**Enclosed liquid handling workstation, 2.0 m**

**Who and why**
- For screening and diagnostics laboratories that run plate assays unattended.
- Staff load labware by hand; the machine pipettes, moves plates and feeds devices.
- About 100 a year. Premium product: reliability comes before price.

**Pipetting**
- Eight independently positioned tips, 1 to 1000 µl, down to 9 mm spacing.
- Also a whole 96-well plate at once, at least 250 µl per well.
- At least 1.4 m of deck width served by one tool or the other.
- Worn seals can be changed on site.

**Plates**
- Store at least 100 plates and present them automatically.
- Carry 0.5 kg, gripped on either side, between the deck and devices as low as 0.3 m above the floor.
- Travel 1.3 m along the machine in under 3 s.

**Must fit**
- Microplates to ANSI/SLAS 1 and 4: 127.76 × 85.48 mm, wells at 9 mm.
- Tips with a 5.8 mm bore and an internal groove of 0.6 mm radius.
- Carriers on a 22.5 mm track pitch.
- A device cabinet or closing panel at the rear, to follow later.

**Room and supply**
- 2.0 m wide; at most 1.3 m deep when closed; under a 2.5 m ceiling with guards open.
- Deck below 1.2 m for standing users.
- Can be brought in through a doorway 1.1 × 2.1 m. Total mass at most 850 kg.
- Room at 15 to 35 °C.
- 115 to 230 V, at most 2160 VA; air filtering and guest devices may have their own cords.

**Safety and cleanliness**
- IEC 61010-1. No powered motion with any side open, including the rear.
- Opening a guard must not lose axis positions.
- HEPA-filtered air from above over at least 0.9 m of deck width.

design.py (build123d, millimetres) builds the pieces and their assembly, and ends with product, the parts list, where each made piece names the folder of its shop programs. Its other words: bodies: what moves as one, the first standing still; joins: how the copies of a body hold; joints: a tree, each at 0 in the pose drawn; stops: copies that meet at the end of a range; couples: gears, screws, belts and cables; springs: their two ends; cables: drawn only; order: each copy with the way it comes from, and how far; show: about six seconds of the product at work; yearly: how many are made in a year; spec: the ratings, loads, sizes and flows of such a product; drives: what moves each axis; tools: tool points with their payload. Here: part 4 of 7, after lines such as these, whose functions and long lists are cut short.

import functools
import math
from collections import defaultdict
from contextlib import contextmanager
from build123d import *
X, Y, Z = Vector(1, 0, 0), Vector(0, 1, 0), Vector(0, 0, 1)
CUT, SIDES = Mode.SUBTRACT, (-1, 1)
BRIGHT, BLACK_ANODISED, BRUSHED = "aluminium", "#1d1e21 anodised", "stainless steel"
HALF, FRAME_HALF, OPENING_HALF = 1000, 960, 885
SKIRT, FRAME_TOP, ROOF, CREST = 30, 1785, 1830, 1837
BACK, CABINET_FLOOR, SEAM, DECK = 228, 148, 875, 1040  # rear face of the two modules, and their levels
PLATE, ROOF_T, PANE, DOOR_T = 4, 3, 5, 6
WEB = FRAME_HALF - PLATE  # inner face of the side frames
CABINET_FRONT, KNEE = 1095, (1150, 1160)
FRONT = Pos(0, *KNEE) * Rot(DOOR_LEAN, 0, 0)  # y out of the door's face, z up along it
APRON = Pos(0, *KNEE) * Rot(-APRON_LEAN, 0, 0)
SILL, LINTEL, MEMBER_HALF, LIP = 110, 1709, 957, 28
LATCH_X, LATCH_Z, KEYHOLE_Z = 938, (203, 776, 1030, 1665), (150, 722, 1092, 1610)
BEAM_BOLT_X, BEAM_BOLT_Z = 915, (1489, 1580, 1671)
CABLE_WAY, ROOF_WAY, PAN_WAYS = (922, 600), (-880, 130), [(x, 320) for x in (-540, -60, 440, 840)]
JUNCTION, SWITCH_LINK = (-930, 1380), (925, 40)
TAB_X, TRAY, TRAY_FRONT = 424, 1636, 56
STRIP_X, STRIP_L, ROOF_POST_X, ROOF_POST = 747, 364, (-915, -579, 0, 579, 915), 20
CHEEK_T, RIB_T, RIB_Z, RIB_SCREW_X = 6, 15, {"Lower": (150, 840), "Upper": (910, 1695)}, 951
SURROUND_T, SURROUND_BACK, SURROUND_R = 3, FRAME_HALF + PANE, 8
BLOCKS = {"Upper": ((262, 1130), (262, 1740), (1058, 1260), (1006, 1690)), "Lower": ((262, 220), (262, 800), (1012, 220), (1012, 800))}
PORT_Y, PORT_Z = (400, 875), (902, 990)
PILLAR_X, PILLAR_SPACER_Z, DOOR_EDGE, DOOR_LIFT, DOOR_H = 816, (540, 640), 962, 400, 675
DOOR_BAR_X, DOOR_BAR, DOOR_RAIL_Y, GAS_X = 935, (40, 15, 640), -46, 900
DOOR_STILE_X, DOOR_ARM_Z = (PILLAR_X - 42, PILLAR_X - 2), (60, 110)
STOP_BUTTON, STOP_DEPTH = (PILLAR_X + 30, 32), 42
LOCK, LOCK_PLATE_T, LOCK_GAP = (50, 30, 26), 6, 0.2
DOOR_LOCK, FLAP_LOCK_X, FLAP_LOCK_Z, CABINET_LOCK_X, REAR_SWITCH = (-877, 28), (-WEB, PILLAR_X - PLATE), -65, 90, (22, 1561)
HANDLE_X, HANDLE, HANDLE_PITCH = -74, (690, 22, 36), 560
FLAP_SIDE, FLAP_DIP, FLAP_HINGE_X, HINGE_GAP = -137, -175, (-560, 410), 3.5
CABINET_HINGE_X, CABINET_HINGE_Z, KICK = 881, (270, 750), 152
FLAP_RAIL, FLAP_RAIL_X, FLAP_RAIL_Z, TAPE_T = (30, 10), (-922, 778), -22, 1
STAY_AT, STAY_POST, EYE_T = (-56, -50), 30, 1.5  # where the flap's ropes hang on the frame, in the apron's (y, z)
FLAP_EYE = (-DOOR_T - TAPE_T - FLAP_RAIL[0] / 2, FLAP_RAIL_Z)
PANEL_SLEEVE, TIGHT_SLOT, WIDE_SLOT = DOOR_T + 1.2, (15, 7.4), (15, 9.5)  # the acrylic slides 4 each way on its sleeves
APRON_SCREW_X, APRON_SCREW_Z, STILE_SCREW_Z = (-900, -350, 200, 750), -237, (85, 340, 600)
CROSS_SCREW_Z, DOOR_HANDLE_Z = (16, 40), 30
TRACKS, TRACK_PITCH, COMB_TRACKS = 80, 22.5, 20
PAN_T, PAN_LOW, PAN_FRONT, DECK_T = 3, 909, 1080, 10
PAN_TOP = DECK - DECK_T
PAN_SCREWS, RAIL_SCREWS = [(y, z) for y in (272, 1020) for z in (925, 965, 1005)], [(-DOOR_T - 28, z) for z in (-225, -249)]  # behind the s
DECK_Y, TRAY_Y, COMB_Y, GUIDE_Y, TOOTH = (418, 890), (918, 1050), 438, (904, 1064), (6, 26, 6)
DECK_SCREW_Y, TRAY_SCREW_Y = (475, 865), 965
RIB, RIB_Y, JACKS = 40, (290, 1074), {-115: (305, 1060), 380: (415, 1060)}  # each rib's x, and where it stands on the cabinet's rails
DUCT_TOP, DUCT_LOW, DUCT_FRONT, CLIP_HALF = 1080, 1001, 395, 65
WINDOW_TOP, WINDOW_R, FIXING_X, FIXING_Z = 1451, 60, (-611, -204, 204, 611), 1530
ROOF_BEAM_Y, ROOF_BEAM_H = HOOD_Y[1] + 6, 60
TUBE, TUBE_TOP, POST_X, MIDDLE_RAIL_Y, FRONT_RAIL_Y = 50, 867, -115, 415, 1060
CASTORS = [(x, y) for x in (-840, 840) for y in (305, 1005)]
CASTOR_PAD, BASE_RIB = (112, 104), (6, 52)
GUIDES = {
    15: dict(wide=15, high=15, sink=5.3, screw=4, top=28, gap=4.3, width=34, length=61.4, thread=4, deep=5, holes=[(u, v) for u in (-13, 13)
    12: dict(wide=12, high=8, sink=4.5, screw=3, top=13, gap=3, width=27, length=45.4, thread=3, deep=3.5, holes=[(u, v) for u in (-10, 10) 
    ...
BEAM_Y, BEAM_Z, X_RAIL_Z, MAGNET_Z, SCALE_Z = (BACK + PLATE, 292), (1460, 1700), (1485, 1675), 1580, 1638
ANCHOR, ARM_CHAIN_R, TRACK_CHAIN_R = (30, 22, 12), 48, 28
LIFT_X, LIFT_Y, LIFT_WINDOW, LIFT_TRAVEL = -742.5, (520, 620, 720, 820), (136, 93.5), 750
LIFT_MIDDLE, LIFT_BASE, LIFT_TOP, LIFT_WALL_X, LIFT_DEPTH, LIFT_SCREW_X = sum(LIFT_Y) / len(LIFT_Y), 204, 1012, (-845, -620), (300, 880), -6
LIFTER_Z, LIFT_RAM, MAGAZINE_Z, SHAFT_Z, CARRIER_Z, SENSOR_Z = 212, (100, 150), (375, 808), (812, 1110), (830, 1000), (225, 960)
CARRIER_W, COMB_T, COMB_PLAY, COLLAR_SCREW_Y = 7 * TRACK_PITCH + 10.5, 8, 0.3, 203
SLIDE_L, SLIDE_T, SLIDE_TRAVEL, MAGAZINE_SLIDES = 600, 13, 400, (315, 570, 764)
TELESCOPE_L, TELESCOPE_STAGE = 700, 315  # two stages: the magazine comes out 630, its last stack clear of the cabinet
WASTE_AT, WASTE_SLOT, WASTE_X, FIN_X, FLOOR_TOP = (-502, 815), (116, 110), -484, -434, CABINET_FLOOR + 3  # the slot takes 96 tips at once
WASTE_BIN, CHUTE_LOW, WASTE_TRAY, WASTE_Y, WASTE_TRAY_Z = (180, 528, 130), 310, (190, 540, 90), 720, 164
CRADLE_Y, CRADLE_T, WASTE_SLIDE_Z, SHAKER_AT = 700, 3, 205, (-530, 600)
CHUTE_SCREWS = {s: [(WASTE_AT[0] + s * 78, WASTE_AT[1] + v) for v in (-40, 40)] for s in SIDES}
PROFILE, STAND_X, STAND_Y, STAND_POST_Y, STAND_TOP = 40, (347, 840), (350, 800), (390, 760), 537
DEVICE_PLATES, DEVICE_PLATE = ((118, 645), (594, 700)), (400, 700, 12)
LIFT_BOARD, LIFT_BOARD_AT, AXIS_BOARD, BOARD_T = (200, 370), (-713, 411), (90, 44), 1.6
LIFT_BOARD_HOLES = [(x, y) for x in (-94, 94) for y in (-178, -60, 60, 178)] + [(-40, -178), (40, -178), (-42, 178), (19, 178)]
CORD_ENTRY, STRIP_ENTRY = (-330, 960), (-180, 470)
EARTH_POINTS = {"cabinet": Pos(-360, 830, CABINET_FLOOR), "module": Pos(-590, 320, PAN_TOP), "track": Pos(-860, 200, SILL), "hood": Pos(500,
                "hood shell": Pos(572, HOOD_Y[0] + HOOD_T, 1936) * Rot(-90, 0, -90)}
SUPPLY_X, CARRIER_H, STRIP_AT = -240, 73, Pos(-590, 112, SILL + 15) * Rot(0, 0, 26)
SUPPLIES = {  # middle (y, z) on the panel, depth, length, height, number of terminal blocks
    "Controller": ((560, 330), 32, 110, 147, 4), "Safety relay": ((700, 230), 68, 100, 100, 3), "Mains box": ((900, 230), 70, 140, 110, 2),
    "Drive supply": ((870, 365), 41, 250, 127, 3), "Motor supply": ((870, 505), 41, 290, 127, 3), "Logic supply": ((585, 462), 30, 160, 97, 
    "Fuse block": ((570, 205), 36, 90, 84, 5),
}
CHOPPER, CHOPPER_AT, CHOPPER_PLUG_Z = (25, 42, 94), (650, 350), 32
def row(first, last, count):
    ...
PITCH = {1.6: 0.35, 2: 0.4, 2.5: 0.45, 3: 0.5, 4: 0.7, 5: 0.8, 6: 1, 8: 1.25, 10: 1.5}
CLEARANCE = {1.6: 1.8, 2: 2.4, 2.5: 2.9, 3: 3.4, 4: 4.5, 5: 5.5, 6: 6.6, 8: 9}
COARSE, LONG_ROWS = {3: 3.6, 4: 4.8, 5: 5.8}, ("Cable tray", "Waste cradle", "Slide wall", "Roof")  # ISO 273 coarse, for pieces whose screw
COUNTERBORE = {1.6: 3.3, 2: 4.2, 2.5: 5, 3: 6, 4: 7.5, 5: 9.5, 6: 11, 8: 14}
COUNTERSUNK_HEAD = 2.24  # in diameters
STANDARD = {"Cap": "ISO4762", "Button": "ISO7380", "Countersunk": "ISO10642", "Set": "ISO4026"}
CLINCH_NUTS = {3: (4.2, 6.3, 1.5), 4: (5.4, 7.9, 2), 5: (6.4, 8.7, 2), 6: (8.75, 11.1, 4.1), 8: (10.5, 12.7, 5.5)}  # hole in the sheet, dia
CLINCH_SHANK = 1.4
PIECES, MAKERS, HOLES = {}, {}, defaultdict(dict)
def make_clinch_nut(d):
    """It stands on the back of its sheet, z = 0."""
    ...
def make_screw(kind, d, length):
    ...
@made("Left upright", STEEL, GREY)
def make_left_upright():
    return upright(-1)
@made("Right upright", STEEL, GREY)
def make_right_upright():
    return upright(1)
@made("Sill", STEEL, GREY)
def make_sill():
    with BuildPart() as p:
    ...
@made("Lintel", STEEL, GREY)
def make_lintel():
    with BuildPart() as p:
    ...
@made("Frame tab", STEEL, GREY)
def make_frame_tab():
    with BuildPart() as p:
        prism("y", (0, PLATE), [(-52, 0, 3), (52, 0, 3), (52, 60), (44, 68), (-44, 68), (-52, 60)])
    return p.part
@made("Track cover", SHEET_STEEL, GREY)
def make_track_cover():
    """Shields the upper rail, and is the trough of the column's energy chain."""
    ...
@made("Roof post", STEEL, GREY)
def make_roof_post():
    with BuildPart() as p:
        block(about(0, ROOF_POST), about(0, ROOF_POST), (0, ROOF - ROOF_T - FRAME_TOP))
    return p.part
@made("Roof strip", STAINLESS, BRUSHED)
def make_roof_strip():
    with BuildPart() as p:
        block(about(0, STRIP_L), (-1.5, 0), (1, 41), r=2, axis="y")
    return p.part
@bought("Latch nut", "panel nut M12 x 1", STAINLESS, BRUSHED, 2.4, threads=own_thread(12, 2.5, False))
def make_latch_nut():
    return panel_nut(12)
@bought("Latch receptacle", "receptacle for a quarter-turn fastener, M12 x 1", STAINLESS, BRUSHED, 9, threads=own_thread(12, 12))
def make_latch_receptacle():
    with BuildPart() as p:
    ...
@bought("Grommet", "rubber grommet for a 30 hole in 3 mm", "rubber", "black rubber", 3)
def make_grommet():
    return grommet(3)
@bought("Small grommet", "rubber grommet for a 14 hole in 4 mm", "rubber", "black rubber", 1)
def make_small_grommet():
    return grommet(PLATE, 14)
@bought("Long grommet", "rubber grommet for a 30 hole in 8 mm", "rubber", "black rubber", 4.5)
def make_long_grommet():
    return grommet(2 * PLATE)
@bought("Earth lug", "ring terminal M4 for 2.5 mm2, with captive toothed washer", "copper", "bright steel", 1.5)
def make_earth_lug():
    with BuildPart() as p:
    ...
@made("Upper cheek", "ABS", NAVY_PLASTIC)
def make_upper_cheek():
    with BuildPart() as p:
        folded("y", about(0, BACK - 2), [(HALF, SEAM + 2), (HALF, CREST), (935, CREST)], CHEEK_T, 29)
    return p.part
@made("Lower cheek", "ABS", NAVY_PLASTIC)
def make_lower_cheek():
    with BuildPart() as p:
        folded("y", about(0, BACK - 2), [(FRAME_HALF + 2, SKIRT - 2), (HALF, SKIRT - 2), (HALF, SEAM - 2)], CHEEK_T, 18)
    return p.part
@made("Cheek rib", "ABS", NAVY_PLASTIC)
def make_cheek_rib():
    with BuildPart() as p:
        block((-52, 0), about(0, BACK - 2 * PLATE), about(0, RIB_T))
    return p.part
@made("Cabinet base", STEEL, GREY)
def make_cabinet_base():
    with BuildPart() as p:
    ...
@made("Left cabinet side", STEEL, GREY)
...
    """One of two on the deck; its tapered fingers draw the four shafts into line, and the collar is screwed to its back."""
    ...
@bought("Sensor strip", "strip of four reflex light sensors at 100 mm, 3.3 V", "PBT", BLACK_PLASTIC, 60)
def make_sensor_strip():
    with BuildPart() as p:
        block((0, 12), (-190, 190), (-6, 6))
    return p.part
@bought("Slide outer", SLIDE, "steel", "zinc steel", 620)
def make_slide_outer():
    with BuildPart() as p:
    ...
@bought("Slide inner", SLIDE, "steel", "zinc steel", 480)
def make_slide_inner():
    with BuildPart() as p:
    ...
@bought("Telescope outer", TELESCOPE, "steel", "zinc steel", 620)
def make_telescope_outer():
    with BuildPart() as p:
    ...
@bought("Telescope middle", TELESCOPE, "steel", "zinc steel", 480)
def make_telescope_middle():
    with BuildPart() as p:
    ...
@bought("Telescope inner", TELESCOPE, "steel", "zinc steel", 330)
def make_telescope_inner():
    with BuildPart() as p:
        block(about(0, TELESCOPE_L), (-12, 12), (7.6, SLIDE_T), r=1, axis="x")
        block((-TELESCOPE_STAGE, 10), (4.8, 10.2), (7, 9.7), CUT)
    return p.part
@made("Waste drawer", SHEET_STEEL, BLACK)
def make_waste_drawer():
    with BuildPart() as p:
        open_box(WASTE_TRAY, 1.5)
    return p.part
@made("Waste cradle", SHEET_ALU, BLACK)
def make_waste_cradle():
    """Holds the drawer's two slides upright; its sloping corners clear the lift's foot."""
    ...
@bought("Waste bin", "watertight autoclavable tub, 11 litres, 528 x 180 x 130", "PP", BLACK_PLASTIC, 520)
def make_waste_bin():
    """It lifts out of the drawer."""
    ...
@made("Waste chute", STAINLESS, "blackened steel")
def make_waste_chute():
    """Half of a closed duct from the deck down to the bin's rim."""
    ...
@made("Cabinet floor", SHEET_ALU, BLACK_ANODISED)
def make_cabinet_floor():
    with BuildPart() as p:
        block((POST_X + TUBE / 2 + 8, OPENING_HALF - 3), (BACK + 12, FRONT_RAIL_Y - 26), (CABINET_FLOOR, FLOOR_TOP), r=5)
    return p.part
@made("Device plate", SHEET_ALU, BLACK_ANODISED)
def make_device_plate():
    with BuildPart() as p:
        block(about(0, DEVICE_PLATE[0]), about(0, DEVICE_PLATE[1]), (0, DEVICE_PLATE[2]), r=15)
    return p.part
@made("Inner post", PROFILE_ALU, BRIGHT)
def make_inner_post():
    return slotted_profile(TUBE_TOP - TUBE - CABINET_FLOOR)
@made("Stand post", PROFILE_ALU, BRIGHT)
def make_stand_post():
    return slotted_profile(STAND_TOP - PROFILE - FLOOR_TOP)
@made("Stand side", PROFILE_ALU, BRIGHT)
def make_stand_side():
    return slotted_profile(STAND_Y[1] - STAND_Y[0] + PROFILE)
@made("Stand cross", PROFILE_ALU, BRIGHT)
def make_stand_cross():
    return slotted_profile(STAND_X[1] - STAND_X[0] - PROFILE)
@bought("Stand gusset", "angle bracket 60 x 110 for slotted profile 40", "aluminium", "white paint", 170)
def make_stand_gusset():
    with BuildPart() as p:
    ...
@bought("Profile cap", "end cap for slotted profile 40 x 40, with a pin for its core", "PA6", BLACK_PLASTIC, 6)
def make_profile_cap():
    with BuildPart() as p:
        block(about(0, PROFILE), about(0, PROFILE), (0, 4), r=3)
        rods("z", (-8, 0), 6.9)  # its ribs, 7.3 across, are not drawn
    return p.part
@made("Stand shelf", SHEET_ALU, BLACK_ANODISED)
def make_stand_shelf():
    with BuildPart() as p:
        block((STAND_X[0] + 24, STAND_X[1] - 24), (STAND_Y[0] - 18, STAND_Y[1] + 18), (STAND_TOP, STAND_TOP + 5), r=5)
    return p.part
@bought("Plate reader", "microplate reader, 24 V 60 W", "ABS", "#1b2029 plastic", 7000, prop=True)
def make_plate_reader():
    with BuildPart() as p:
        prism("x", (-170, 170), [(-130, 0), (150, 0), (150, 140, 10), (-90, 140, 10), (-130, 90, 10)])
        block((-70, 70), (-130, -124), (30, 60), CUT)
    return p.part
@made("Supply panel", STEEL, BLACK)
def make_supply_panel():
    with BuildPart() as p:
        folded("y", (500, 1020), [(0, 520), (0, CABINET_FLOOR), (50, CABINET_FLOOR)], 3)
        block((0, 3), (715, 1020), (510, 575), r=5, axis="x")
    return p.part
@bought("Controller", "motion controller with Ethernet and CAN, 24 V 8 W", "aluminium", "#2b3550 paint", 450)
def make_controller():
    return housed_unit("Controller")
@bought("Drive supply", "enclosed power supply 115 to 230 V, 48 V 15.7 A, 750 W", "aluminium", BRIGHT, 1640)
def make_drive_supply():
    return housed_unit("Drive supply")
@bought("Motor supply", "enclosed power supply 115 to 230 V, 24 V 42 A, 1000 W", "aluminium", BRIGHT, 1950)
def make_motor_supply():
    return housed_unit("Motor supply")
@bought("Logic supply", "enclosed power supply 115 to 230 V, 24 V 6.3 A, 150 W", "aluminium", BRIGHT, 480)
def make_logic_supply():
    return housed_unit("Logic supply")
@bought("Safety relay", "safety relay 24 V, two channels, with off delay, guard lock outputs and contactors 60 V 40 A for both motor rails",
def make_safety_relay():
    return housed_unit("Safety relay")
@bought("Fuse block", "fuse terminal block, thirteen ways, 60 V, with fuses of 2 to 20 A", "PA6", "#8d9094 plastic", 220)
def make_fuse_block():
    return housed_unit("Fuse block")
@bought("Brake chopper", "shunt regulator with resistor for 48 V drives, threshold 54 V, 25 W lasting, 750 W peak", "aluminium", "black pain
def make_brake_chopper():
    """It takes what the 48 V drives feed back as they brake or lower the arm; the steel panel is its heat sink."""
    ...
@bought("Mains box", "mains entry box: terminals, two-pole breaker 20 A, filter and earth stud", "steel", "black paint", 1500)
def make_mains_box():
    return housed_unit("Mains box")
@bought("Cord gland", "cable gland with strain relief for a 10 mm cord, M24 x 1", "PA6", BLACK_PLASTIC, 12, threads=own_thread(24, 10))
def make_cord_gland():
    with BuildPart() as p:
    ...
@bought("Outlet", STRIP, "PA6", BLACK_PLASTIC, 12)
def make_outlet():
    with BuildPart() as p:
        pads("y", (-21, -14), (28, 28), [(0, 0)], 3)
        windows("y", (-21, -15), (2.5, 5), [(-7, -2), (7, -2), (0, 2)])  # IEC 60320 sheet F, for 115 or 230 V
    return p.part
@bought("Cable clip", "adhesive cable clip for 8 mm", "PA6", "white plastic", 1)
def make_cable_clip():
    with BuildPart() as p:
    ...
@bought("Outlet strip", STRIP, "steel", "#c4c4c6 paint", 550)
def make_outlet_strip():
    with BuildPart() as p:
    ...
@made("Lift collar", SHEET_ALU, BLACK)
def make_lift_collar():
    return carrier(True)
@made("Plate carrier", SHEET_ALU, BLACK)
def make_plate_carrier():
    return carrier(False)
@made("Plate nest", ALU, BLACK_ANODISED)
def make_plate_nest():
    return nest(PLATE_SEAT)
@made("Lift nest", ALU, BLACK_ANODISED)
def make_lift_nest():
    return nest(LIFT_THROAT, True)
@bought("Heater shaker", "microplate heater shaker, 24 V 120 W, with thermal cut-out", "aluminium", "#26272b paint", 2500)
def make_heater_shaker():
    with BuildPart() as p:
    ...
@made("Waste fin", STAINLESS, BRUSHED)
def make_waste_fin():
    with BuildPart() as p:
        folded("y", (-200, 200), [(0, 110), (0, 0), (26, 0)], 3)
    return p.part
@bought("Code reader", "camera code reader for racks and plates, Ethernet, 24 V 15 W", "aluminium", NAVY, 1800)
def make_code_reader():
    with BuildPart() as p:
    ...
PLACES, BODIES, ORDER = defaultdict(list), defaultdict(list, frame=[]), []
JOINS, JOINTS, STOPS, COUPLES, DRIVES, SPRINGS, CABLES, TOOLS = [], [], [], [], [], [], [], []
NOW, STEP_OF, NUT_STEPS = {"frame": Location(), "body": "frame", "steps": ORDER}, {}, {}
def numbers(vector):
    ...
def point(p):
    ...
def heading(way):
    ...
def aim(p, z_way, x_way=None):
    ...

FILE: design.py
def way_in(way, travel, path):
    return {"path": [numbers(heading(move)) for move in path]} if path else {"from": numbers(heading(way)), "travel": travel}


@contextmanager
def within(frame=Location(), body=None, group=None, way=Z, travel=150, path=None):
    """Goes on in another frame and body; a group is built aside, and then put in as one."""
    before, steps = dict(NOW), []
    NOW.update(frame=before["frame"] * frame, body=body or before["body"], steps=steps if group else before["steps"])
    yield
    if group:
        before["steps"] += [{"group": group, "steps": steps}, {"put": ["@" + group], **way_in(way, travel, path)}]
    NOW.update(before)


def put(name, *places, way=Z, travel=40, body=None, too=False, path=None, **more):
    """Places copies of a piece in one step (too: in the step before), and gives their names."""
    names = []
    for place in places or [Location()]:
        PLACES[name].append(NOW["frame"] * (place if isinstance(place, Location) else Pos(Vector(place))))
        names.append(f"{name}-{len(PLACES[name])}")
    BODIES[body or NOW["body"]] += names
    if too:
        NOW["steps"][-1]["put"] += names
    else:
        NOW["steps"].append({"put": list(names), **way_in(way, travel, path), **more})
    STEP_OF.update(dict.fromkeys(names, (NOW["steps"], NOW["steps"][-1])))
    return names if len(names) > 1 else names[0]


def hole(copy, p, way, d, depth, pitch=0, countersink=0):
    """Notes a hole that enters the copy at p, against way; with a pitch it is tapped."""
    name, number = copy.rsplit("-", 1)
    own = PLACES[name][int(number) - 1].inverse()
    at, inner = ((own * Pos(q)).position for q in (point(p), point(Vector(p) - way)))
    at, along = Vector(numbers(at)), (inner - at).normalized()
    key = (*(round(v, 1) for v in at), *(round(v, 2) for v in along), d)
    HOLES[name].setdefault(key, {"at": at, "way": along, "d": d, "depth": depth, "pitch": pitch, "countersink": countersink})

def listed_screw(kind, d, length):
    name = f"{kind} screw M{d}x{length}"
    PIECES.setdefault(name, {"bought": f"{STANDARD[kind]} M{d}x{length}", "finish": BRUSHED})
    MAKERS.setdefault(name, functools.partial(make_screw, kind, d, length))
    return name


def set_screw(d, length, tip, way, hub, wall, **more):
    """A set screw in a wall of the hub, with its tip at the wall's inner face."""
    hole(hub, Vector(tip) + way * wall, way, d, wall + 0.5, PITCH[d])
    return put(listed_screw("Set", d, length), aim(Vector(tip) + way * length, way), way=way, travel=wall + 1, **more)


def clinch_nuts(d, sheet, spots, way):
    """Nuts on the back of a sheet, fitted before the sheet goes in."""
    name = f"Clinch nut M{d}"
    thread = {"male": False, "d": d, "pitch": PITCH[d], "from": [0, 0, -CLINCH_SHANK], "to": [0, 0, CLINCH_NUTS[d][2]]}
    PIECES.setdefault(name, {"bought": f"clinch nut M{d}", "material": "steel", "finish": "zinc steel", "threads": [thread]})
    MAKERS.setdefault(name, functools.partial(make_clinch_nut, d))
    if sheet not in NUT_STEPS:
        (steps, step), group = STEP_OF[sheet], f"{sheet} with nuts".lower()
        NUT_STEPS[sheet] = [{"put": [sheet], **way_in(Z, 10, None)}]
        steps.insert(steps.index(step), {"group": group, "steps": NUT_STEPS[sheet]})
        step["put"] = ["@" + group]
    with within(body="frame"):
        NOW["steps"] = NUT_STEPS[sheet]
        for spot in spots:
            join("crimp", sheet, put(name, aim(spot, -way), way=-way, travel=8, too=spot is not spots[0]))


def screws(kind, d, length, seats, way, *stack, sunk=0, deep=None, body=None, travel=None, nut=None, **more):
    """Screws with their heads toward way. stack: copy, thickness, copy, thickness ..., and last the tapped copy.
    nut: the last copy is a sheet of this thickness, with clinch nuts. Screws in moving links are set with threadlocker."""
    name = listed_screw(kind, d, length)
    for seat in map(Vector, seats):
        grip = 0
        if sunk:
            hole(stack[0], seat + way * sunk, way, COUNTERBORE[d], sunk)
        for copy, thickness in zip(stack[:-1:2], stack[1::2]):
            if copy:
                series = COARSE if copy.rsplit("-", 1)[0] in LONG_ROWS else CLEARANCE
                hole(copy, seat - way * grip, way, series[d], thickness, countersink=COUNTERSUNK_HEAD * d * (kind == "Countersunk" and not grip))
            grip += thickness
        if nut:
            hole(stack[-1], seat - way * grip, way, CLINCH_NUTS[d][0], nut)
        else:
            hole(stack[-1], seat - way * grip, way, d, deep or round(length - grip + 1.5 * PITCH[d] + 0.2, 1), PITCH[d])
    if nut:
        clinch_nuts(d, stack[-1], [Vector(seat) - way * (grip + nut) for seat in seats], way)
    return put(name, *(aim(seat, way) for seat in seats), way=way, travel=travel or length + sunk + 1, body=body, **more)


def join(kind, first, *others):
    JOINS.extend([first, other, kind] for other in others)


def joint(name, kind, on, p, axis, limits=None, **more):
    """A joint that moves the body of its own name."""
    JOINTS.append({"name": name, "type": kind, "on": on, "moves": name, "at": numbers(point(p)), "axis": numbers(heading(axis)),
                   **({"range": list(limits)} if limits else {}), **more})


def stop(name, at, first, second):
    STOPS.append({"joint": name, "at": at, "between": [first, second]})


def drive(name, fixed, moving, rated, peak, speed, **more):
    DRIVES.append({"joint": name, "by": [fixed, moving], "rated": rated, "peak": peak, "speed": speed, **more})


def couple(follows, driver, follower_copy, driver_copy, **more):
    COUPLES.append({"follows": follows, "drive": driver, "between": [follower_copy, driver_copy], **more})


def cable(d, finish, *runs):
    """runs: a body's name, then the points that it carries, and so on."""
    marks, body = [], NOW["body"]
    for item in runs:
        if isinstance(item, str):
            body = item
        else:
            marks.append((body, point(item)))
    through = []
    for k, (body, p) in enumerate(marks):
        legs = [b[1] - a[1] for a, b in zip(marks[max(k - 1, 0):k + 1], marks[max(k - 1, 0) + 1:k + 2])]
        way = sum((leg.normalized() * leg.length ** 2 for leg in legs), Vector()).normalized()
        through.append([body, numbers(p), numbers(way)])
    CABLES.append({"d": d, "finish": finish, "through": through})


def guide(rail, size, place, seat, screwed_at, carriages, screw_length, run_on=0):
    """A profile rail, screwed to the seat at each of its holes, with its carriages (position, body). Gives the rail's and the carriages' names.
    run_on: the carriages come so far along the rail, once its screws are in."""
    g = GUIDES[size]
    with within(place):
        names = [put(rail)]
        if not run_on:
            names += [put(f"Carriage {size}", (x, 0, 0), body=body, too=True) for x, body in carriages]
        screws("Cap", g["screw"], screw_length, [(x, 0, g["high"] - g["sink"]) for x in screwed_at], Z,
               names[0], g["high"] - g["sink"], seat, sunk=g["sink"])
        if run_on:
            names += [put(f"Carriage {size}", (x, 0, 0), body=body, too=k > 0, way=X * math.copysign(1, run_on), travel=abs(run_on)) for k, (x, body) in enumerate(carriages)]
    return names


def onto_carriage(size, place, carriage, length, *stack, **more):
    """The screws that hold the stack on a carriage which stands at place."""
    g = GUIDES[size]
    seats = [(u, v, g["top"] + sum(stack[1::2])) for u, v in g["holes"]]
    with within(place):
        screws("Cap", g["thread"], length, seats, Z, *stack, carriage, deep=g["deep"], **more)


def slide(place, way, length, body, *stack):
    """A ball bearing slide, screwed from behind through the stack. Gives its outer and its inner member."""
    with within(place):
        outer, inner = put("Slide outer", way=way), put("Slide inner", body=body, too=True)
        screws("Button", 4, length, [(x, x / 18, -sum(stack[1::2])) for x in (-180, 180)], -Z, *stack, outer, deep=4)
    return outer, inner


def drawer(name, place, way, outer, inner, **more):
    joint(name, "slide", "frame", place, way, (0, SLIDE_TRAVEL), **more)
    stop(name, 0, inner, outer)
    stop(name, SLIDE_TRAVEL, inner, outer)


def telescope(name, place, wall, thickness, length):
    """One of a drawer's three-member slides, screwed from behind through the wall. Gives its members."""
    with within(place):
        members = put("Telescope outer"), put("Telescope middle", body=name + " stage", too=True), put("Telescope inner", body=name, too=True)
        screws("Button", 4, length, [(x, y, -thickness) for x, y in ((-320, -10), (100, 10), (320, -10))], -Z, wall, thickness, members[0], deep=4)
    return members


def two_stages(name, place, outer, middle, runner):
    """The joints of a drawer on three-member slides, behind the left door."""
    stage = name + " stage"
    for body, on, moving, fixed, after in ((stage, "frame", middle, outer, {}), (name, stage, runner, middle, {stage: TELESCOPE_STAGE})):
        joint(body, "slide", on, place, Y, (0, TELESCOPE_STAGE), after={"left door": 90, **after})
        stop(body, 0, moving, fixed)
        stop(body, TELESCOPE_STAGE, moving, fixed)


def home_sensor(seat, p, facing, along, **more):
    """A sensor with its back on the seat at p, and its length along that way."""
    join("glue", seat, put("Home sensor", aim(p, facing, along), **({"way": facing, "travel": 3} | more)))  # its own adhesive back


def floating(spots, length, *stack):
    """Screws that clamp sleeves, on which the acrylic can grow and shrink in its slots."""
    put("Panel sleeve", *[aim((x, -DOOR_T, z), Y, X) for x, z in spots], way=Y, travel=10)
    screws("Button", 5, length, [(x, PANEL_SLEEVE - DOOR_T, z) for x, z in spots], Y, None, PANEL_SLEEVE, *stack)


def chain_anchor(place, length, *stack):
    with within(Pos(place)):
        screws("Button", 3, length, [(0, s * 7, ANCHOR[2]) for s in SIDES], Z, put("Chain anchor", travel=15), ANCHOR[2], *stack)


def board(name, place, holes, length, seat):
    """A circuit board on spacers; place is on the seat's face."""
    with within(place):
        put("Board spacer", *[(u, v, 0) for u, v in holes], travel=10)
        copy = put(name, (0, 0, 5), travel=10)
        screws("Button", 3, length, [(u, v, 5 + BOARD_T) for u, v in holes], Z, None, 5 + BOARD_T, seat)
    return copy


def through_panel(name, nut, seats, way, sheet, travel=22):
    """Panel fittings with their nuts behind the sheet."""
    put(name, *[aim(seat, way, X) for seat in seats], way=way, travel=travel + 10)
    put(nut, *[aim(Vector(seat) - way * sheet, way, X) for seat in seats], way=-way, travel=travel)


def earth_point(name, metal, **more):
    """A lug under a screw of its own, on bare metal."""
    with within(EARTH_POINTS[name]):
        screws("Button", 4, 6, [(0, 0, 1.5)], Z, put("Earth lug"), 1.5, metal, **more)


def cabinet_frame():
    base = put("Cabinet base")
    level, rear = TUBE_TOP - TUBE / 2, BACK + 8 + TUBE / 2
    post = put("Cabinet post", (POST_X, rear, CABINET_FLOOR))
    spine = put("Spine rail", aim((POST_X, rear + TUBE / 2, level), Y, -Z))
    front = put("Front rail", aim((-WEB, FRONT_RAIL_Y, level), X, -Z), way=Y)
    cross = put("Cross member", aim((-WEB, rear, level), X, -Z), way=-X)
    middle = put("Middle rail", aim((POST_X + TUBE / 2, MIDDLE_RAIL_Y, level), X, -Z), way=X)
    gusset = put("Post gusset", (POST_X, BACK + 8, TUBE_TOP), way=-Y)
    sides = {-1: put("Left cabinet side", way=-X, travel=100), 1: put("Right cabinet side", way=X, travel=100)}
    join("weld", base, post, *sides.values())  # MAG fillet welds, in a jig
    join("weld", post, spine, cross, gusset)
    join("weld", spine, front, middle)
    join("weld", sides[-1], cross, front)
    join("weld", sides[1], middle, front)
    join("glue", cross, *put("Cable clip", *[(x, rear, TUBE_TOP) for x in row(-797, -266, 4)]))
    through_panel("Cord gland", "Large panel nut", [(x, y, CABINET_FLOOR - PLATE) for x, y in (CORD_ENTRY, STRIP_ENTRY)], -Z, PLATE)
    beside = (CASTOR_PAD[0] + BASE_RIB[0]) / 2
    ribs = {x: put("Base rib", *[(x + s * beside, 0, CABINET_FLOOR - PLATE) for s in SIDES], way=-Z, travel=120) for x in sorted({x for x, _ in CASTORS})}
    for both in ribs.values():
        join("weld", base, *both)
    for x, y in CASTORS:
        with within(Pos(x, y, 0) * Rot(0, 0, 180 * (x > 0))):
            pad = put("Castor pad", (0, 0, CASTOR_H), way=-Z)
            join("weld", pad, base, *ribs[x])
            fork = put("Castor fork", way=-Z)
            put("Castor wheel", too=True)
            screws("Cap", 6, 14, [(u, v, CASTOR_H - CASTOR_PLATE) for u in (-38, 38) for v in (-38, 38)], -Z, fork, CASTOR_PLATE, pad)
    return base, front, sides


def device_bay(base, front):
    under = CABINET_FLOOR - PLATE
    floor = put("Cabinet floor", way=-Y, travel=900)
    for x in (-PROFILE / 2, PROFILE / 2):
        post = put("Inner post", (x, FRONT_RAIL_Y, CABINET_FLOOR), way=Y)
        screws("Button", 8, 25, [(x, FRONT_RAIL_Y, under)], -Z, base, PLATE, post)
        hole(front, (x, FRONT_RAIL_Y, TUBE_TOP), Z, 14, 3)  # the screw goes in through the tube's upper wall
        screws("Cap", 8, 20, [(x, FRONT_RAIL_Y, TUBE_TOP - TUBE + 3)], Z, front, 3, post, travel=70)
    for k, ((x, y), way) in enumerate(zip(DEVICE_PLATES, (-Y, Y)), 1):
        name = f"device plate {k}"
        back = (DEVICE_PLATE[1] - SLIDE_L) / 2  # the slides end at the plate's rear edge
        members = [slide(aim((x + s * 150, y - back, FLOOR_TOP), Z, way), Z, 12, name, base, PLATE, floor, 3) for s in SIDES]
        with within(Pos(x, y, FLOOR_TOP + SLIDE_T), body=name):
            plate = put("Device plate")
            for s, (outer, inner) in zip(SIDES, members):
                screws("Button", 4, 16, [(s * 150, v - back, DEVICE_PLATE[2]) for v in (-250, 250)], Z, plate, DEVICE_PLATE[2], inner, deep=4)
        drawer(name, (x, y, FLOOR_TOP), way, outer, inner, **({"after": {"right door": 90}} if way == Y else {}))
    level = STAND_TOP - PROFILE / 2
    with within(group="stand", way=-Y, travel=700):
        crosses = put("Stand cross", *[aim((STAND_X[0] + PROFILE / 2, y, level), X, Y) for y in STAND_Y])
        posts = {}
        for s, x in zip(SIDES, STAND_X):
            side = put("Stand side", aim((x, STAND_Y[0] - PROFILE / 2, level), Y, X), way=X * s)
            for y, cross in zip(STAND_Y, crosses):
                screws("Cap", 8, 55, [(x + s * PROFILE / 2, y, level)], X * s, side, PROFILE, cross)
            for y in STAND_POST_Y:
                posts[x, y] = put("Stand post", (x, y, FLOOR_TOP), way=-Z)
                screws("Cap", 8, 55, [(x, y, STAND_TOP)], Z, side, PROFILE, posts[x, y])
            join("press", side, put("Profile cap", aim((x, STAND_Y[0] - PROFILE / 2, level), -Y, X), way=-Y))
        shelf = put("Stand shelf")
        for y, cross in zip(STAND_Y, crosses):
            screws("Button", 5, 30, [(sum(STAND_X) / 2 + u, y, STAND_TOP + 5) for u in (-150, 150)], Z, shelf, 5, None, 12, cross, deep=16)
    for (x, y), post in posts.items():
        screws("Button", 8, 25, [(x, y, under)], -Z, base, PLATE, floor, 3, post)
    face = STAND_POST_Y[0] - PROFILE / 2
    gusset = put("Stand gusset", (STAND_X[0], face, FLOOR_TOP), way=-Y)
    screws("Cap", 5, 35, [(STAND_X[0], face - 8, FLOOR_TOP + z) for z in (42, 88)], -Y, gusset, 8, None, 12, posts[STAND_X[0], STAND_POST_Y[0]], deep=16)
    screws("Cap", 6, 20, [(STAND_X[0], face - 44, FLOOR_TOP + 8)], Z, gusset, 8, floor, 3, base, travel=110, nut=PLATE)
    join("rests", put("Plate reader", (610, 620, STAND_TOP + 5), path=(Z * 10, -Y * 600)), shelf)


def lead_screw_drive(name, parts, place, nut_place, lead, **more):
    """Motor, screw and nut of one unit. The screw is a body that follows the slide of that name."""
    motor, rotor = put(parts[0], place, **more), put(parts[1], place, body=name + " screw", too=True)
    nut = put(parts[2], nut_place, body=name, too=True)
    joint(name + " screw", "hinge", NOW["body"], place.position, Plane(place).z_dir)
    couple(name + " screw", name, rotor, nut, ratio=360 / lead, unit=True)
    return motor, rotor, nut


def lift_lane(name, y, base, wall):
    seat, start = aim((LIFT_WALL_X[1], y, 610), -X, Z), LIFTER_Z + 24 - 610
    _, carriage_copy = guide("Lift rail", 12, seat, wall, row(-325, 375, 8), [(start, name)], 8)
    under = aim((LIFT_SCREW_X, y, LIFT_BASE - 3), -Z, X)
    motor, hollow = put("Lift motor", under, way=-Z), put("Lift motor shaft", under, body=name + " screw", too=True)
    screws("Button", 3, 6, [(LIFT_SCREW_X + u, y + v, LIFT_BASE) for u, v in NEMA_17], Z, base, 3, motor, deep=4.5)
    with within(under, body=name + " screw"):  # with the set screw loose, the motor drops off its lead screw through the cabinet's base
        rotor = put("Lift screw", way=-Z, travel=60)
        set_screw(3, 5, (2, 0, 44.5), X, hollow, 5)
    with within(body=name):
        lifter = put("Lifter", (LIFT_SCREW_X, y, LIFTER_Z), travel=830)
        onto_carriage(12, seat * Pos(start, 0, 0), carriage_copy, 10, lifter, 7)
        ram = put("Lift ram", (LIFT_X, y, LIFTER_Z + 8))
        screws("Cap", 4, 10, [(LIFT_X + s * 25, y, LIFTER_Z + 12) for s in SIDES], Z, ram, 4, lifter, travel=170)
    nut = put("Lift nut", (LIFT_SCREW_X, y, LIFTER_Z + 8), body=name, travel=830)
    screws("Cap", 3, 10, [(LIFT_SCREW_X, y + s * 8, LIFTER_Z + 11.5) for s in SIDES], Z, nut, 3.5, lifter, body=name)
    joint(name, "slide", "frame", (LIFT_SCREW_X, y, LIFTER_Z), Z, (0, LIFT_TRAVEL))
    joint(name + " screw", "hinge", "frame", (LIFT_SCREW_X, y, LIFT_BASE), Z)
    couple(name + " screw", name, rotor, nut, ratio=-180, unit=True)
    drive(name, motor, hollow, 120, 200, 30)
    TOOLS.append({"on": ram, "at": [LIFT_X, y, LIFTER_Z + 8 + LIFT_RAM[1]], "payload_kg": 3.6})  # a stack of 30 filled plates


def guides(name, **more):
    return put(name, *[Pos(LIFT_X, y, 0) * Rot(0, 0, turn) for y in LIFT_Y for turn in (0, 180)], way=X, **more)


def sensor_strip(x, z, length, *stack, **more):
    strip = put("Sensor strip", (x, LIFT_MIDDLE, z), **more)
    screws("Button", 3, length, [(x + 12, y + 15, z) for y in (LIFT_Y[0], LIFT_Y[-1])], X, strip, 12, *stack, path=(X * 60, Z * 200))


def labware_lift(cabinet):
    (rear, front), inner = LIFT_DEPTH, LIFT_WALL_X[0] + 8
    with within(group="lift", path=(Z * 5, Y * 20, Z * 1000)):
        base, walls = put("Lift base"), []
        for name, x in zip(("Slide wall", "Rail wall"), LIFT_WALL_X):
            walls.append(put(name, (x, 0, 0)))
            screws("Button", 4, 12, [(x + 4, y, LIFT_BASE - 3) for y in (340, 570, 770)], -Z, base, 3, walls[-1])
        members = [telescope("magazine", aim((inner, rear + TELESCOPE_L / 2, z), X, Y), walls[0], 8, 12) for z in MAGAZINE_SLIDES]
        sensor_strip(inner, SENSOR_Z[0], 18, walls[0], way=X)
        for k, y in enumerate(LIFT_Y, 1):
            lift_lane(f"lift {k}", y, base, walls[1])
        with within(group="lift cap"):
            cap = put("Lift cap", (0, 0, LIFT_TOP))
            join("glue", cap, *put("Lift bush", *[(LIFT_SCREW_X, y, LIFT_TOP) for y in LIFT_Y]))  # they keep the screws from whipping
        screws("Button", 4, 16, [(LIFT_WALL_X[1] + 4, y, LIFT_TOP + 10) for y in (LIFT_Y[0], LIFT_MIDDLE, LIFT_Y[-1])], Z, cap, 10, walls[1])
        inside = inner + SLIDE_T + 2
        with within(body="magazine"):
            with within(group="magazine", way=Y, travel=560):
                magazine, floor = put("Magazine"), put("Magazine floor", (0, 0, MAGAZINE_Z[0]), way=X)
                tubes = guides("Stack guide", travel=150)
                join("weld", floor, magazine, *tubes)  # TIG stitches, in a jig
                join("weld", magazine, *tubes)
            for z, (outer, middle, runner) in zip(MAGAZINE_SLIDES, members):
                screws("Button", 4, 6, [(inside, y, z) for y in (LIFT_Y[0], LIFT_Y[-1])], X, magazine, 2, runner, deep=5, path=(X * 7, Y * 500))
        two_stages("magazine", (inside, LIFT_MIDDLE, MAGAZINE_SLIDES[1]), outer, middle, runner)
        with within(group="lift shaft", travel=330):
            carrier_copy = put("Guide carrier")
            join("weld", carrier_copy, *guides("Shaft guide"))
        screws("Button", 4, 8, [(inner + 2, y, z) for y in (LIFT_Y[0], LIFT_Y[-1]) for z in (860, 930)], X, carrier_copy, 2, walls[0], travel=50)
        sensor_strip(inner + 2, SENSOR_Z[1], 20, carrier_copy, 2, walls[0], way=Y, travel=420)
        for way, y, z in ((-Y, rear - 5, 798), (Y, front + 5, LIFT_TOP - 20)):
            tie = put("Lift tie", (0, y + 5 * (way == -Y), z), way=way)
            for x, wall in zip(LIFT_WALL_X, walls):
                screws("Button", 4, 12, [(x + 4, y, z)], way, tie, 5, wall)
        back = put("Lift back", (0, rear, 0), way=-Y)
        screws("Button", 4, 10, [(LIFT_WALL_X[1] + 4, rear - PLATE, z) for z in (214, 410, 625)], -Y, back, PLATE, walls[1])
        board("Lift board", aim((LIFT_BOARD_AT[0], rear - PLATE, LIFT_BOARD_AT[1]), -Y, X), LIFT_BOARD_HOLES, 10, back)
        with within(aim((LIFT_BOARD_AT[0], rear - PLATE, 704), -Y, X)):
            corners = [(u, v) for u in (-88, 88) for v in (-38, 38)]
            put("Board spacer", *[(u, v, 0) for u, v in corners])
            guard = put("Ribbon guard", (0, 0, 5))
            screws("Button", 3, 10, [(u, v, 6.5) for u, v in corners], Z, guard, 1.5, None, 5, back)
    screws("Cap", 4, 8, [(x, y, CABINET_FLOOR + 3) for x in (LIFT_WALL_X[0] - 26, LIFT_WALL_X[1] + 36) for y in (400, 625, 850)], Z, base, 3, cabinet)


def waste_bay(base):
    """The drawer comes out 630, so that the bin stands clear of chute and cabinet, and lifts straight out."""
    half = WASTE_TRAY[0] / 2
    with within(Pos(WASTE_X, CRADLE_Y, 0)):
        with within(group="waste cradle", travel=100):
            cradle = put("Waste cradle", (0, 0, CABINET_FLOOR))
            members = {s: telescope("waste drawer", aim((s * (half + SLIDE_T), 0, WASTE_SLIDE_Z), -X * s, Y), cradle, CRADLE_T, 6) for s in SIDES}
        screws("Button", 5, 8, [(s * 64, y, CABINET_FLOOR + CRADLE_T) for s in SIDES for y in (-325, 0, 325)], Z, cradle, CRADLE_T, base)
        with within(body="waste drawer"):
            tray = put("Waste drawer", Pos(0, WASTE_Y - CRADLE_Y, WASTE_TRAY_Z) * Rot(180, 0, 0), travel=100)
            for s, (outer, middle, runner) in members.items():
                screws("Button", 4, 6, [(s * (half - 1.5), y, WASTE_SLIDE_Z) for y in (-130, 170)], -X * s, tray, 1.5, runner, deep=5)
            join("rests", put("Waste bin", (0, WASTE_Y - CRADLE_Y, WASTE_TRAY_Z + 1.5), travel=100), tray)
        two_stages("waste drawer", (half, 0, WASTE_SLIDE_Z), outer, middle, runner)


def supply_bay(base):
    with within(Pos(SUPPLY_X, 0, 0), group="supplies", travel=750):
        panel = put("Supply panel")
        for name, ((y, z), *_) in SUPPLIES.items():
            unit = put(name, (0, y, z), way=-X)
            screws("Button", 4, 12, [(3, y + s * 35, z + s * 30) for s in SIDES], X, panel, 3, unit)
        y, z = CHOPPER_AT
        screws("Button", 4, 12, [(3, y, z + s * 20) for s in SIDES], X, panel, 3, put("Brake chopper", (0, y, z), way=-X))
    screws("Cap", 4, 8, [(SUPPLY_X + 30, y, CABINET_FLOOR + 3) for y in (540, 760, 980)], Z, panel, 3, base)
    earth_point("cabinet", base)


def side_covers(level, frames):
    for s, name in zip(SIDES, ("Left", "Right")):
        pane = put("Cabinet window" if level == "Lower" else "Port window" if s > 0 else "Side window", (min(s * FRAME_HALF, s * SURROUND_BACK), 0, 0), way=X * s)
        if level == "Upper" and s > 0:
            port = put("Port frame", aim((SURROUND_BACK, sum(PORT_Y) / 2, sum(PORT_Z) / 2), X, Y), way=X)
            screws("Button", 4, 20, [(WEB, y, PORT_Z[0] + 44) for y in (PORT_Y[0] - 11, PORT_Y[1] + 11)], -X, frames[s], PLATE, pane, PANE, port, travel=110)
            with within(aim((SURROUND_BACK + 30, sum(PORT_Y) / 2, sum(PORT_Z) / 2), X, Y)):
                spots = [(u, v, 2) for u in (-248.5, 248.5) for v in (-33, 33)] + [(0, v, 2) for v in (-55, 55)]
                screws("Button", 4, 10, spots, Z, put("Port cover"), 2, port)
        with within(group=f"{name} {level} surround".lower(), way=X * s):
            shell = put(f"{name} {level.lower()} surround")
            blocks = put("Surround block", *[aim((s * SURROUND_BACK, y, z), X * s, Y) for y, z in BLOCKS[level]], way=-X * s)
            join("glue", shell, *blocks)  # solvent cement
        for copy, (y, z) in zip(blocks, BLOCKS[level]):
            screws("Button", 5, 25, [(s * WEB, y, z)], -X * s, frames[s], PLATE, pane, PANE, copy, travel=110)


def hinged(name, places, fixed, panel, place, plates, backing=None):
    """A panel with a handle and the plates of its locks, on friction hinges. fixed: the stack that holds the hinges' bases; backing fits what stiffens the panel."""
    leaves = []
    for at in places:
        with within(at):
            base = put("Hinge base", path=(Z * 28, Y * 40))
            leaves.append(put("Hinge leaf", body=name, too=True))
            screws("Button", 4, 14, [(s * 16, 3, -18) for s in SIDES], Y, *fixed, base, deep=9)
    with within(body=name, group=name, way=Y):
        copy = put(panel[0], panel[1])
        join("glue", copy, *[put("Lock plate", plate, way=-Y) for plate in plates])  # structural acrylic
        with within(place):
            handle = put("Handle", way=Y)
            screws("Button", 5, 16, [(s * HANDLE_PITCH / 2, -DOOR_T, 0) for s in SIDES], -Y, copy, DOOR_T, handle, deep=14)
        if backing:
            backing(copy)
    for at, leaf in zip(places, leaves):
        with within(at):
            screws("Button", 4, 14, [(s * 16, 3, 18) for s in SIDES], Y, copy, DOOR_T, leaf, deep=9, body=name)
    with within(at):
        joint(name, "hinge", "frame", (0, 0, 0), -X, (0, 90), holds_by=[base, leaf])
    stop(name, 0, leaf, base)
    stop(name, 90, leaf, base)


def guard_lock(place, seat):
    with within(place):
        screws("Button", 4, 30, [(s * 16, -19, LOCK[2]) for s in SIDES], Z, put("Guard lock", travel=15), LOCK[2], seat)


def cabinet_doors(base, front_rail, sides):
    face = put("Cabinet front", way=Y)
    for s, name in zip(SIDES, ("left door", "right door")):
        screws("Button", 4, 6, [(s * 920, CABINET_FRONT, z) for z in (70, 510)], Y, face, 2, sides[s])
        back, under = CABINET_FRONT - DOOR_T, TUBE_TOP - TUBE
        guard_lock(aim((s * CABINET_LOCK_X, back - LOCK_PLATE_T - LOCK_GAP, under), -Z, -X), front_rail)
        guard_lock(aim((s * CABINET_LOCK_X, back - LOCK_PLATE_T - LOCK_GAP, CABINET_FLOOR), Z, X), base)  # one at each end of the door's free edge
        at = [aim((s * CABINET_HINGE_X, CABINET_FRONT - DOOR_T / 2, z), -X * s, Z * s) for z in (*CABINET_HINGE_Z, (KICK + SEAM - 3) / 2)]
        hinged(name, at[:2], (face, 2, sides[s], PLATE), ("Cabinet door", at[2]), Pos(s * CABINET_HINGE_X / 2, CABINET_FRONT, 780),
               [aim((s * CABINET_LOCK_X, back, z), -Y, X) for z in (under - LOCK[2] / 2, KICK + 12)])


def pipetting_frame():
    pan, sides = put("Deck pan"), {}
    with within(group="chute", way=-Z):
        halves = {s: put("Waste chute", Pos(*WASTE_AT, PAN_TOP - PAN_T) * Rot(0, 0, 90 - 90 * s), way=X * s) for s in SIDES}
        join("weld", *halves.values())  # TIG stitches
    for s, half in halves.items():
        screws("Button", 3, 5, [(x, y, PAN_TOP - PAN_T - 1) for x, y in CHUTE_SCREWS[s]], -Z, half, 1, pan)
    join("snap", pan, *put("Grommet", *[(x, y, PAN_TOP) for x, y in PAN_WAYS]))
    earth_point("module", pan, nut=PAN_T)
    tray, left_plate = deck(pan)
    with within(group="gantry"):
        beam = put("X beam", (0, BEAM_Y[0], BEAM_Z[0]))
        pipetting_arms(beam)
    with within(APRON):
        rail_copy = put("Apron rail", way=Y)
    roof_beam = put("Roof beam")
    for s, name in zip(SIDES, ("Left", "Right")):
        sides[s] = put(f"{name} side frame", way=X * s, travel=100)
        screws("Button", 4, 8, [(s * (WEB - PAN_T), y, z) for y, z in PAN_SCREWS], -X * s, pan, PAN_T, sides[s], path=(-X * s * 80, -Z * 200))
        screws("Cap", 6, 12, [(s * BEAM_BOLT_X, BACK, z) for z in BEAM_BOLT_Z], -Y, sides[s], PLATE, beam)
        screws("Button", 4, 6, [(s * (WEB - 2), ROOF_BEAM_Y + 20, ROOF - ROOF_T - z) for z in (22, 42)], -X * s, roof_beam, 2, sides[s])
        with within(APRON):
            screws("Button", 4, 8, [(s * (WEB - PLATE), y, z) for y, z in RAIL_SCREWS], -X * s, rail_copy, PLATE, sides[s])
    panel = put("Rear panel", way=-Y)
    for x in FIXING_X:
        put("Panel fixing", aim((x, BACK + 2, FIXING_Z), -Y, X), way=-Y)
        screws("Button", 6, 12, [(x, BACK, FIXING_Z)], -Y, None, 2, panel, 2, beam)
    return tray, left_plate, beam, rail_copy, sides, (panel, roof_beam)


def carrier_with_nests(name, nests, x):
    with within(Pos(x, LIFT_MIDDLE, DECK + CARRIER_H), group=name.lower()):
        top = put(name)
        for y in LIFT_Y:
            screws("Button", 3, 8, [(s * 73, y - LIFT_MIDDLE, 4) for s in SIDES], Z, put(nests, (0, y - LIFT_MIDDLE, 0)), 4, top, nut=2)
    return top


def deck(pan):
    plates = {}  # the screws' heads are flush, for the carriers to slide over
    for s, name in zip(SIDES, ("Left", "Right")):
        plates[s] = put(f"{name} deck plate")
        screws("Countersunk", 5, 16, [(s * x, y, DECK) for x in (60, 905) for y in DECK_SCREW_Y], Z, plates[s], DECK_T, pan, nut=PAN_T)
        cover = put(f"{name} duct cover", path=(Z * 10, -Y * 200))
        screws("Button", 3, 5, [(s * x, DUCT_FRONT + 12, PAN_TOP + 1.5) for x in (80, 445, 860)], Z, cover, 1.5, pan)
    tray = put("Loading tray")
    screws("Countersunk", 5, 16, [(x, TRAY_SCREW_Y, DECK) for x in (-900, -500, 900)], Z, tray, DECK_T, pan, nut=PAN_T)
    for x, feet in JACKS.items():  # the deck is levelled on these once the module is bolted down
        rib, under = put("Deck rib", (x, 0, PAN_TOP - PAN_T), way=-Z), PAN_TOP - PAN_T - RIB
        for top, ys in ((plates[1 if x > 0 else -1], DECK_SCREW_Y), (tray, [TRAY_SCREW_Y])):
            screws("Countersunk", 5, 16, [(x, y, DECK) for y in ys], Z, top, DECK_T, pan, PAN_T, rib)
        for y in feet:
            hole(rib, (x, y, under), -Z, 8, 3, PITCH[8])
            with within(group=f"jack {len(PLACES['Deck jack']) + 1}", way=-Z, travel=20):
                put("Deck jack", (x, y, TUBE_TOP))
                put("Jack nut", (x, y, under - 6.8))
    length, fixing = COMB_TRACKS * TRACK_PITCH, 7.5 * TRACK_PITCH
    for x in row(-1.5 * length, 1.5 * length, TRACKS // COMB_TRACKS):
        comb = put("Track comb", (x, COMB_Y, DECK))
        screws("Button", 3, 12, [(x + s * fixing, COMB_Y - 5, DECK + TOOTH[2]) for s in SIDES], Z, comb, TOOTH[2], plates[1 if x > 0 else -1])
        for y in GUIDE_Y:
            strip = put("Track guide", (x, y, PAN_TOP))
            screws("Cap", 3, 10, [(x + s * 8 * TRACK_PITCH, y, DECK - 3.5) for s in SIDES], Z, strip, DECK_T - 3.5, pan, sunk=3.5)
    clip = put("Duct clip", (0, BACK + PLATE, DUCT_TOP), way=-Y)
    screws("Button", 3, 6, [(s * 56, BACK + 2, DUCT_LOW + 6) for s in SIDES], -Y, clip, 2, pan)
    join("rests", carrier_with_nests("Plate carrier", "Plate nest", -14 * TRACK_PITCH), plates[-1])
    shaker = put("Heater shaker", (*SHAKER_AT, DECK))
    screws("Button", 4, 20, [(SHAKER_AT[0] + u, SHAKER_AT[1] + v, PAN_TOP - PAN_T) for u in (-50, 50) for v in (-80, 80)], -Z, pan, PAN_T, plates[-1], DECK_T, shaker)
    join("rests", put("Code reader", (328, 690, DECK)), plates[1])
    fin = put("Waste fin", (FIN_X, 680, DECK))
    screws("Button", 4, 10, [(FIN_X + 16, y, DECK + 3) for y in (520, 740)], Z, fin, 3, plates[-1])
    return tray, plates[-1]


def lift_head(plate):
    """Once the module stands on the cabinet, two combs tie the lift's shafts to the deck, and the collar to both."""
    with within(Pos(LIFT_X, LIFT_MIDDLE, DECK)):
        combs = {s: put("Guide comb", Rot(0, 0, 90 - 90 * s), way=X * s, travel=25) for s in SIDES}
        for s, comb in combs.items():
            screws("Cap", 4, 16, [(s * 76, y, COMB_T) for y in (-100, 100)], Z, comb, COMB_T, plate)
    collar = carrier_with_nests("Lift collar", "Lift nest", LIFT_X)
    for s, comb in combs.items():
        screws("Button", 3, 8, [(LIFT_X + s * CARRIER_W / 2, LIFT_MIDDLE + v * COLLAR_SCREW_Y, DECK + COMB_T / 2) for v in SIDES], X * s, collar, 2, comb)


def flap_rail(flap):
    """Gives the flap its rail, with a rope's eye on each end."""
    tape = put("Flap tape", (0, -DOOR_T, FLAP_RAIL_Z), way=-Y)
    rail_copy = put("Flap rail", (0, -DOOR_T - TAPE_T, FLAP_RAIL_Z), way=-Y)
    join("glue", tape, flap, rail_copy)
    for s, x in zip(SIDES, FLAP_RAIL_X):
        eye = put("Stay eye", aim((x, *FLAP_EYE), X * s, -Z), way=X * s, travel=5)
        screws("Button", 5, 12, [(x + s * EYE_T, *FLAP_EYE)], X * s, eye, EYE_T, rail_copy)

def front(tray, apron_rail, sides):
    bracket = put("Lock bracket")
    screws("Button", 4, 12, [(FLAP_LOCK_X[1] + 26, TRAY_Y[1] - v, DECK + PLATE) for v in (15, 55)], Z, bracket, PLATE, tray)
    with within(APRON):
        plates = []
        for s, x, seat in zip(SIDES, FLAP_LOCK_X, (sides[-1], bracket)):  # one at each end of the flap's free edge
            guard_lock(aim((x, -DOOR_T - LOCK_PLATE_T - LOCK_GAP, FLAP_LOCK_Z), -X * s, Z * s), seat)
            plates.append(aim((x - s * LOCK[2] / 2, -DOOR_T, FLAP_LOCK_Z), -Y, Z))
            put("Stay post", aim((x, *STAY_AT), -X * s, Z), way=-X * s, travel=80)
            eye = put("Stay eye", aim((x - s * STAY_POST, *STAY_AT), -X * s, -Z), way=-X * s, travel=5)
            screws("Button", 5, 35, [(x - s * (STAY_POST + EYE_T), *STAY_AT)], -X * s, eye, EYE_T, None, STAY_POST, seat)
        apron = put("Apron", way=Y)
        screws("Button", 5, 10, [(HANDLE_X, 0, APRON_SCREW_Z)], Y, apron, DOOR_T, apron_rail)  # it is fixed in its middle only
        floating([(x, APRON_SCREW_Z) for x in APRON_SCREW_X], 12, apron_rail)
        hinged("flap", [Pos(x, -DOOR_T / 2, FLAP_DIP) for x in FLAP_HINGE_X], (apron, DOOR_T), ("Loading flap", Location()), Pos(HANDLE_X, 0, -38), plates, flap_rail)
    with within(FRONT):
        behind = DOOR_RAIL_Y - PLATE
        with within(aim((DOOR_LOCK[0], DOOR_RAIL_Y, DOOR_LOCK[1]), Y, Z)):
            screws("Cap", 4, 20, [(s * 16, 0, 16) for s in SIDES], Z, put("Door lock", travel=15), 16, sides[-1], sunk=DOOR_LOCK_H - 16)
        with within(group="header", travel=260):
            header = put("Front header")
            light = put("Status light", (0, behind - 18, 425), way=-Z)
            screws("Button", 3, 8, [(s * 614, behind - 18, 422) for s in SIDES], -Z, light, 3, header, nut=2)
        for s in SIDES:
            screws("Button", 4, 8, [(s * 880, DOOR_RAIL_Y, z) for z in (445, 600)], Y, sides[s], PLATE, header, nut=2)
        face, bars, blocks = DOOR_RAIL_Y + GUIDES[12]["top"], {}, (DOOR_LIFT + 90 - 330, DOOR_LIFT + 220 - 330)
        for s in SIDES:
            seat = aim((s * DOOR_BAR_X, DOOR_RAIL_Y, 330), Y, Z)
            rail_copy, *carriages = guide("Door rail", 12, seat, sides[s], row(-300, 225, 6), [(z, "door") for z in blocks], 8)
            with within(body="door"):
                bars[s] = put("Door bar", (s * DOOR_BAR_X, face, DOOR_LIFT + 3), way=Y)
                for z, carriage_copy in zip(blocks, carriages):
                    onto_carriage(12, seat * Pos(z, 0, 0), carriage_copy, 14, bars[s], 11, sunk=DOOR_BAR[1] - 11)
            middle = DOOR_RAIL_Y + 18
            tube = put("Gas spring tube", (s * GAS_X, middle, GAS_LOW), way=Y)
            rod = put("Gas spring rod", Pos(s * GAS_X, middle, GAS_HIGH) * Rot(0, 0, 90 - 90 * s), body="door", too=True)
            screws("Button", 5, 30, [(s * GAS_X, middle + 4, GAS_LOW)], Y, tube, 22, sides[s], nut=PLATE)
            screws("Button", 5, 30, [(s * (GAS_X - 4), middle, GAS_HIGH)], -X * s, rod, 19, bars[s], body="door")
        joint("door", "slide", "frame", (0, 0, 0), Z, (-DOOR_LIFT, 0), holds_by=[tube, rod])
        stop("door", -DOOR_LIFT, rod, tube)
        with within(Pos(0, 0, DOOR_LIFT), body="door"):
            spacer = put("Door spacer", aim((-DOOR_BAR_X, face + DOOR_BAR[1], STILE_SCREW_Z[-1]), Y, X), way=Y)
            with within(group="door leaf", way=Y):
                cross = put("Door cross bar", (0, -DOOR_T - 12, 3))
                join("glue", cross, put("Lock plate", aim((DOOR_LOCK[0], -DOOR_T - 12, DOOR_LOCK[1]), -Y, Z), way=-Y))
                stile = put("Door stile", (0, -DOOR_T - 12, 0), way=X)
                screws("Cap", 4, 50, [(DOOR_STILE_X[1], -DOOR_T - 6, z) for z in (14, 42)], X, stile, DOOR_STILE_X[1] - DOOR_STILE_X[0], cross)
                pane = put("Door pane", way=Y)
                screws("Button", 5, 16, [(sum(DOOR_STILE_X) / 2, 0, STILE_SCREW_Z[0])], Y, pane, DOOR_T, stile)  # the pane's one fixed point
                floating([(sum(DOOR_STILE_X) / 2, z) for z in STILE_SCREW_Z[1:]], 16, stile)
                grips = [(HANDLE_X + s * HANDLE_PITCH / 2, DOOR_HANDLE_Z) for s in SIDES]
                put("Panel sleeve", *[aim((x, -DOOR_T, z), Y, X) for x, z in grips], way=Y, travel=10)
                handle = put("Handle", (HANDLE_X, PANEL_SLEEVE - DOOR_T, DOOR_HANDLE_Z), way=Y)
                screws("Button", 5, 30, [(x, -DOOR_T - 12, z) for x, z in grips], -Y, cross, 12, None, PANEL_SLEEVE, handle, deep=14)
            floating([(-DOOR_BAR_X, STILE_SCREW_Z[-1])], 30, spacer, 12, bars[-1])
            floating([(-DOOR_BAR_X, z) for z in CROSS_SCREW_Z], 30, cross, 12, bars[-1])
            screws("Button", 5, 25, [(DOOR_BAR_X, -DOOR_T, z) for z in (DOOR_ARM_Z[0] + 10, DOOR_ARM_Z[1] - 10)], Y, stile, 12, bars[1])
    with within(group="pillar", way=Y):
        pillar = put("Corner pillar")
        with within(FRONT):
            spacers = put("Pillar spacer", *[aim((878, DOOR_RAIL_Y, z), Y, X) for z in PILLAR_SPACER_Z], way=-Y, travel=10)
            through_panel("Stop button", "Button nut", [(STOP_BUTTON[0], 0, STOP_BUTTON[1])], Y, 3, travel=STOP_DEPTH + 5)
        with within(APRON):
            shim = put("Pillar shim", (PILLAR_X + 74, -DOOR_T, APRON_SCREW_Z), way=-Y)
        join("glue", pillar, shim, *spacers)  # structural acrylic
    with within(FRONT):
        for z, spacer in zip(PILLAR_SPACER_Z, spacers):
            screws("Button", 4, 16, [(878, behind - 2, z)], -Y, header, 2, sides[1], PLATE, spacer, path=(-Y * 45, -Z * 330))
    with within(APRON):
        screws("Button", 4, 10, [(PILLAR_X + 74, 0, APRON_SCREW_Z)], Y, pillar, 3, shim, 3, apron_rail)


def rear_frame():
    sill, lintel, uprights = put("Sill"), put("Lintel"), {}
    for s, name in zip(SIDES, ("Left", "Right")):
        uprights[s] = put(f"{name} upright", way=X * s, travel=200)
        join("weld", uprights[s], sill, lintel)  # MAG fillet welds, in a jig
    posts = put("Roof post", *[(x, 12 + ROOF_POST / 2, FRAME_TOP) for x in ROOF_POST_X])
    join("weld", lintel, *posts)
    join("snap", lintel, *put("Small grommet", *[(s * SWITCH_LINK[0], SWITCH_LINK[1], LINTEL + PLATE) for s in SIDES]))
    earth_point("track", sill)
    join("glue", sill, put("Cable clip", (0, 160, SILL)))
    with within(aim((JUNCTION[0], BACK - PLATE, JUNCTION[1]), -Y, X)):
        screws("Button", 3, 16, [(0, s * 41, 13) for s in SIDES], Z, put("Junction block"), 13, uprights[-1])
    for s in SIDES:
        through_panel("Latch receptacle", "Latch nut", [(s * LATCH_X, 0, z) for z in LATCH_Z], -Y, PLATE)
        with within(aim((s * (OPENING_HALF + PLATE), *REAR_SWITCH), X * s, Z)):  # made only by the magnet of a rear cabinet or closing panel
            screws("Button", 3, 16, [(u, 0, 13) for u in (-11, 11)], Z, put("Guard switch"), 13, uprights[s])
        tab = put("Frame tab", (s * TAB_X, 0, 17), way=-Y)
        screws("Button", 4, 8, [(s * TAB_X + u, 0, 70) for u in (-40, 40)], -Y, tab, PLATE, sill)
        strip = put("Roof strip", (s * STRIP_X, 12, FRAME_TOP), way=-Y)
        for x, post in zip(ROOF_POST_X, posts):
            if x * s > 0:
                screws("Button", 3, 5, [(x, 10.5, FRAME_TOP + z) for z in (8, 34)], -Y, strip, 1.5, post)
    return sill, lintel, uprights, posts


def roof_and_cheeks(uprights, posts, sides, panel, beam):
    roof = put("Roof", path=(Z * 6, -Y * 1100))
    join("snap", roof, put("Grommet", (*ROOF_WAY, ROOF)))
    screws("Button", 4, 6, [(x, BACK - 12, ROOF) for x in row(-780, 780, 5)], Z, roof, ROOF_T, panel)
    screws("Button", 4, 8, [(x, ROOF_BEAM_Y + 24, ROOF) for x in row(-780, 780, 5)], Z, roof, ROOF_T, beam, nut=2, path=(Z * 40, -Y * 200))
    for x, post in zip(ROOF_POST_X, posts):
        screws("Button", 5, 10, [(x, 12 + ROOF_POST / 2, ROOF)], Z, roof, ROOF_T, post)
    for s, name in zip(SIDES, ("Left", "Right")):
        screws("Button", 4, 8, [(s * 936, y, ROOF) for y in (280, 620, 960)], Z, roof, ROOF_T, sides[s])
        for level in RIB_Z:
            with within(Rot(0, 0, 90 - 90 * s), group=f"{name} {level} cheek".lower(), way=X):
                cheek = put(f"{level} cheek", (0, s * (BACK / 2 - 1), 0))
                ribs = put("Cheek rib", *[(HALF - CHEEK_T, s * BACK / 2, z) for z in RIB_Z[level]], way=-X)
                join("glue", cheek, *ribs)  # solvent cement
            for rib, z in zip(ribs, RIB_Z[level]):
                screws("Button", 4, 16, [(s * RIB_SCREW_X, 0, z)], -Y, uprights[s], PLATE, rib)
    return roof
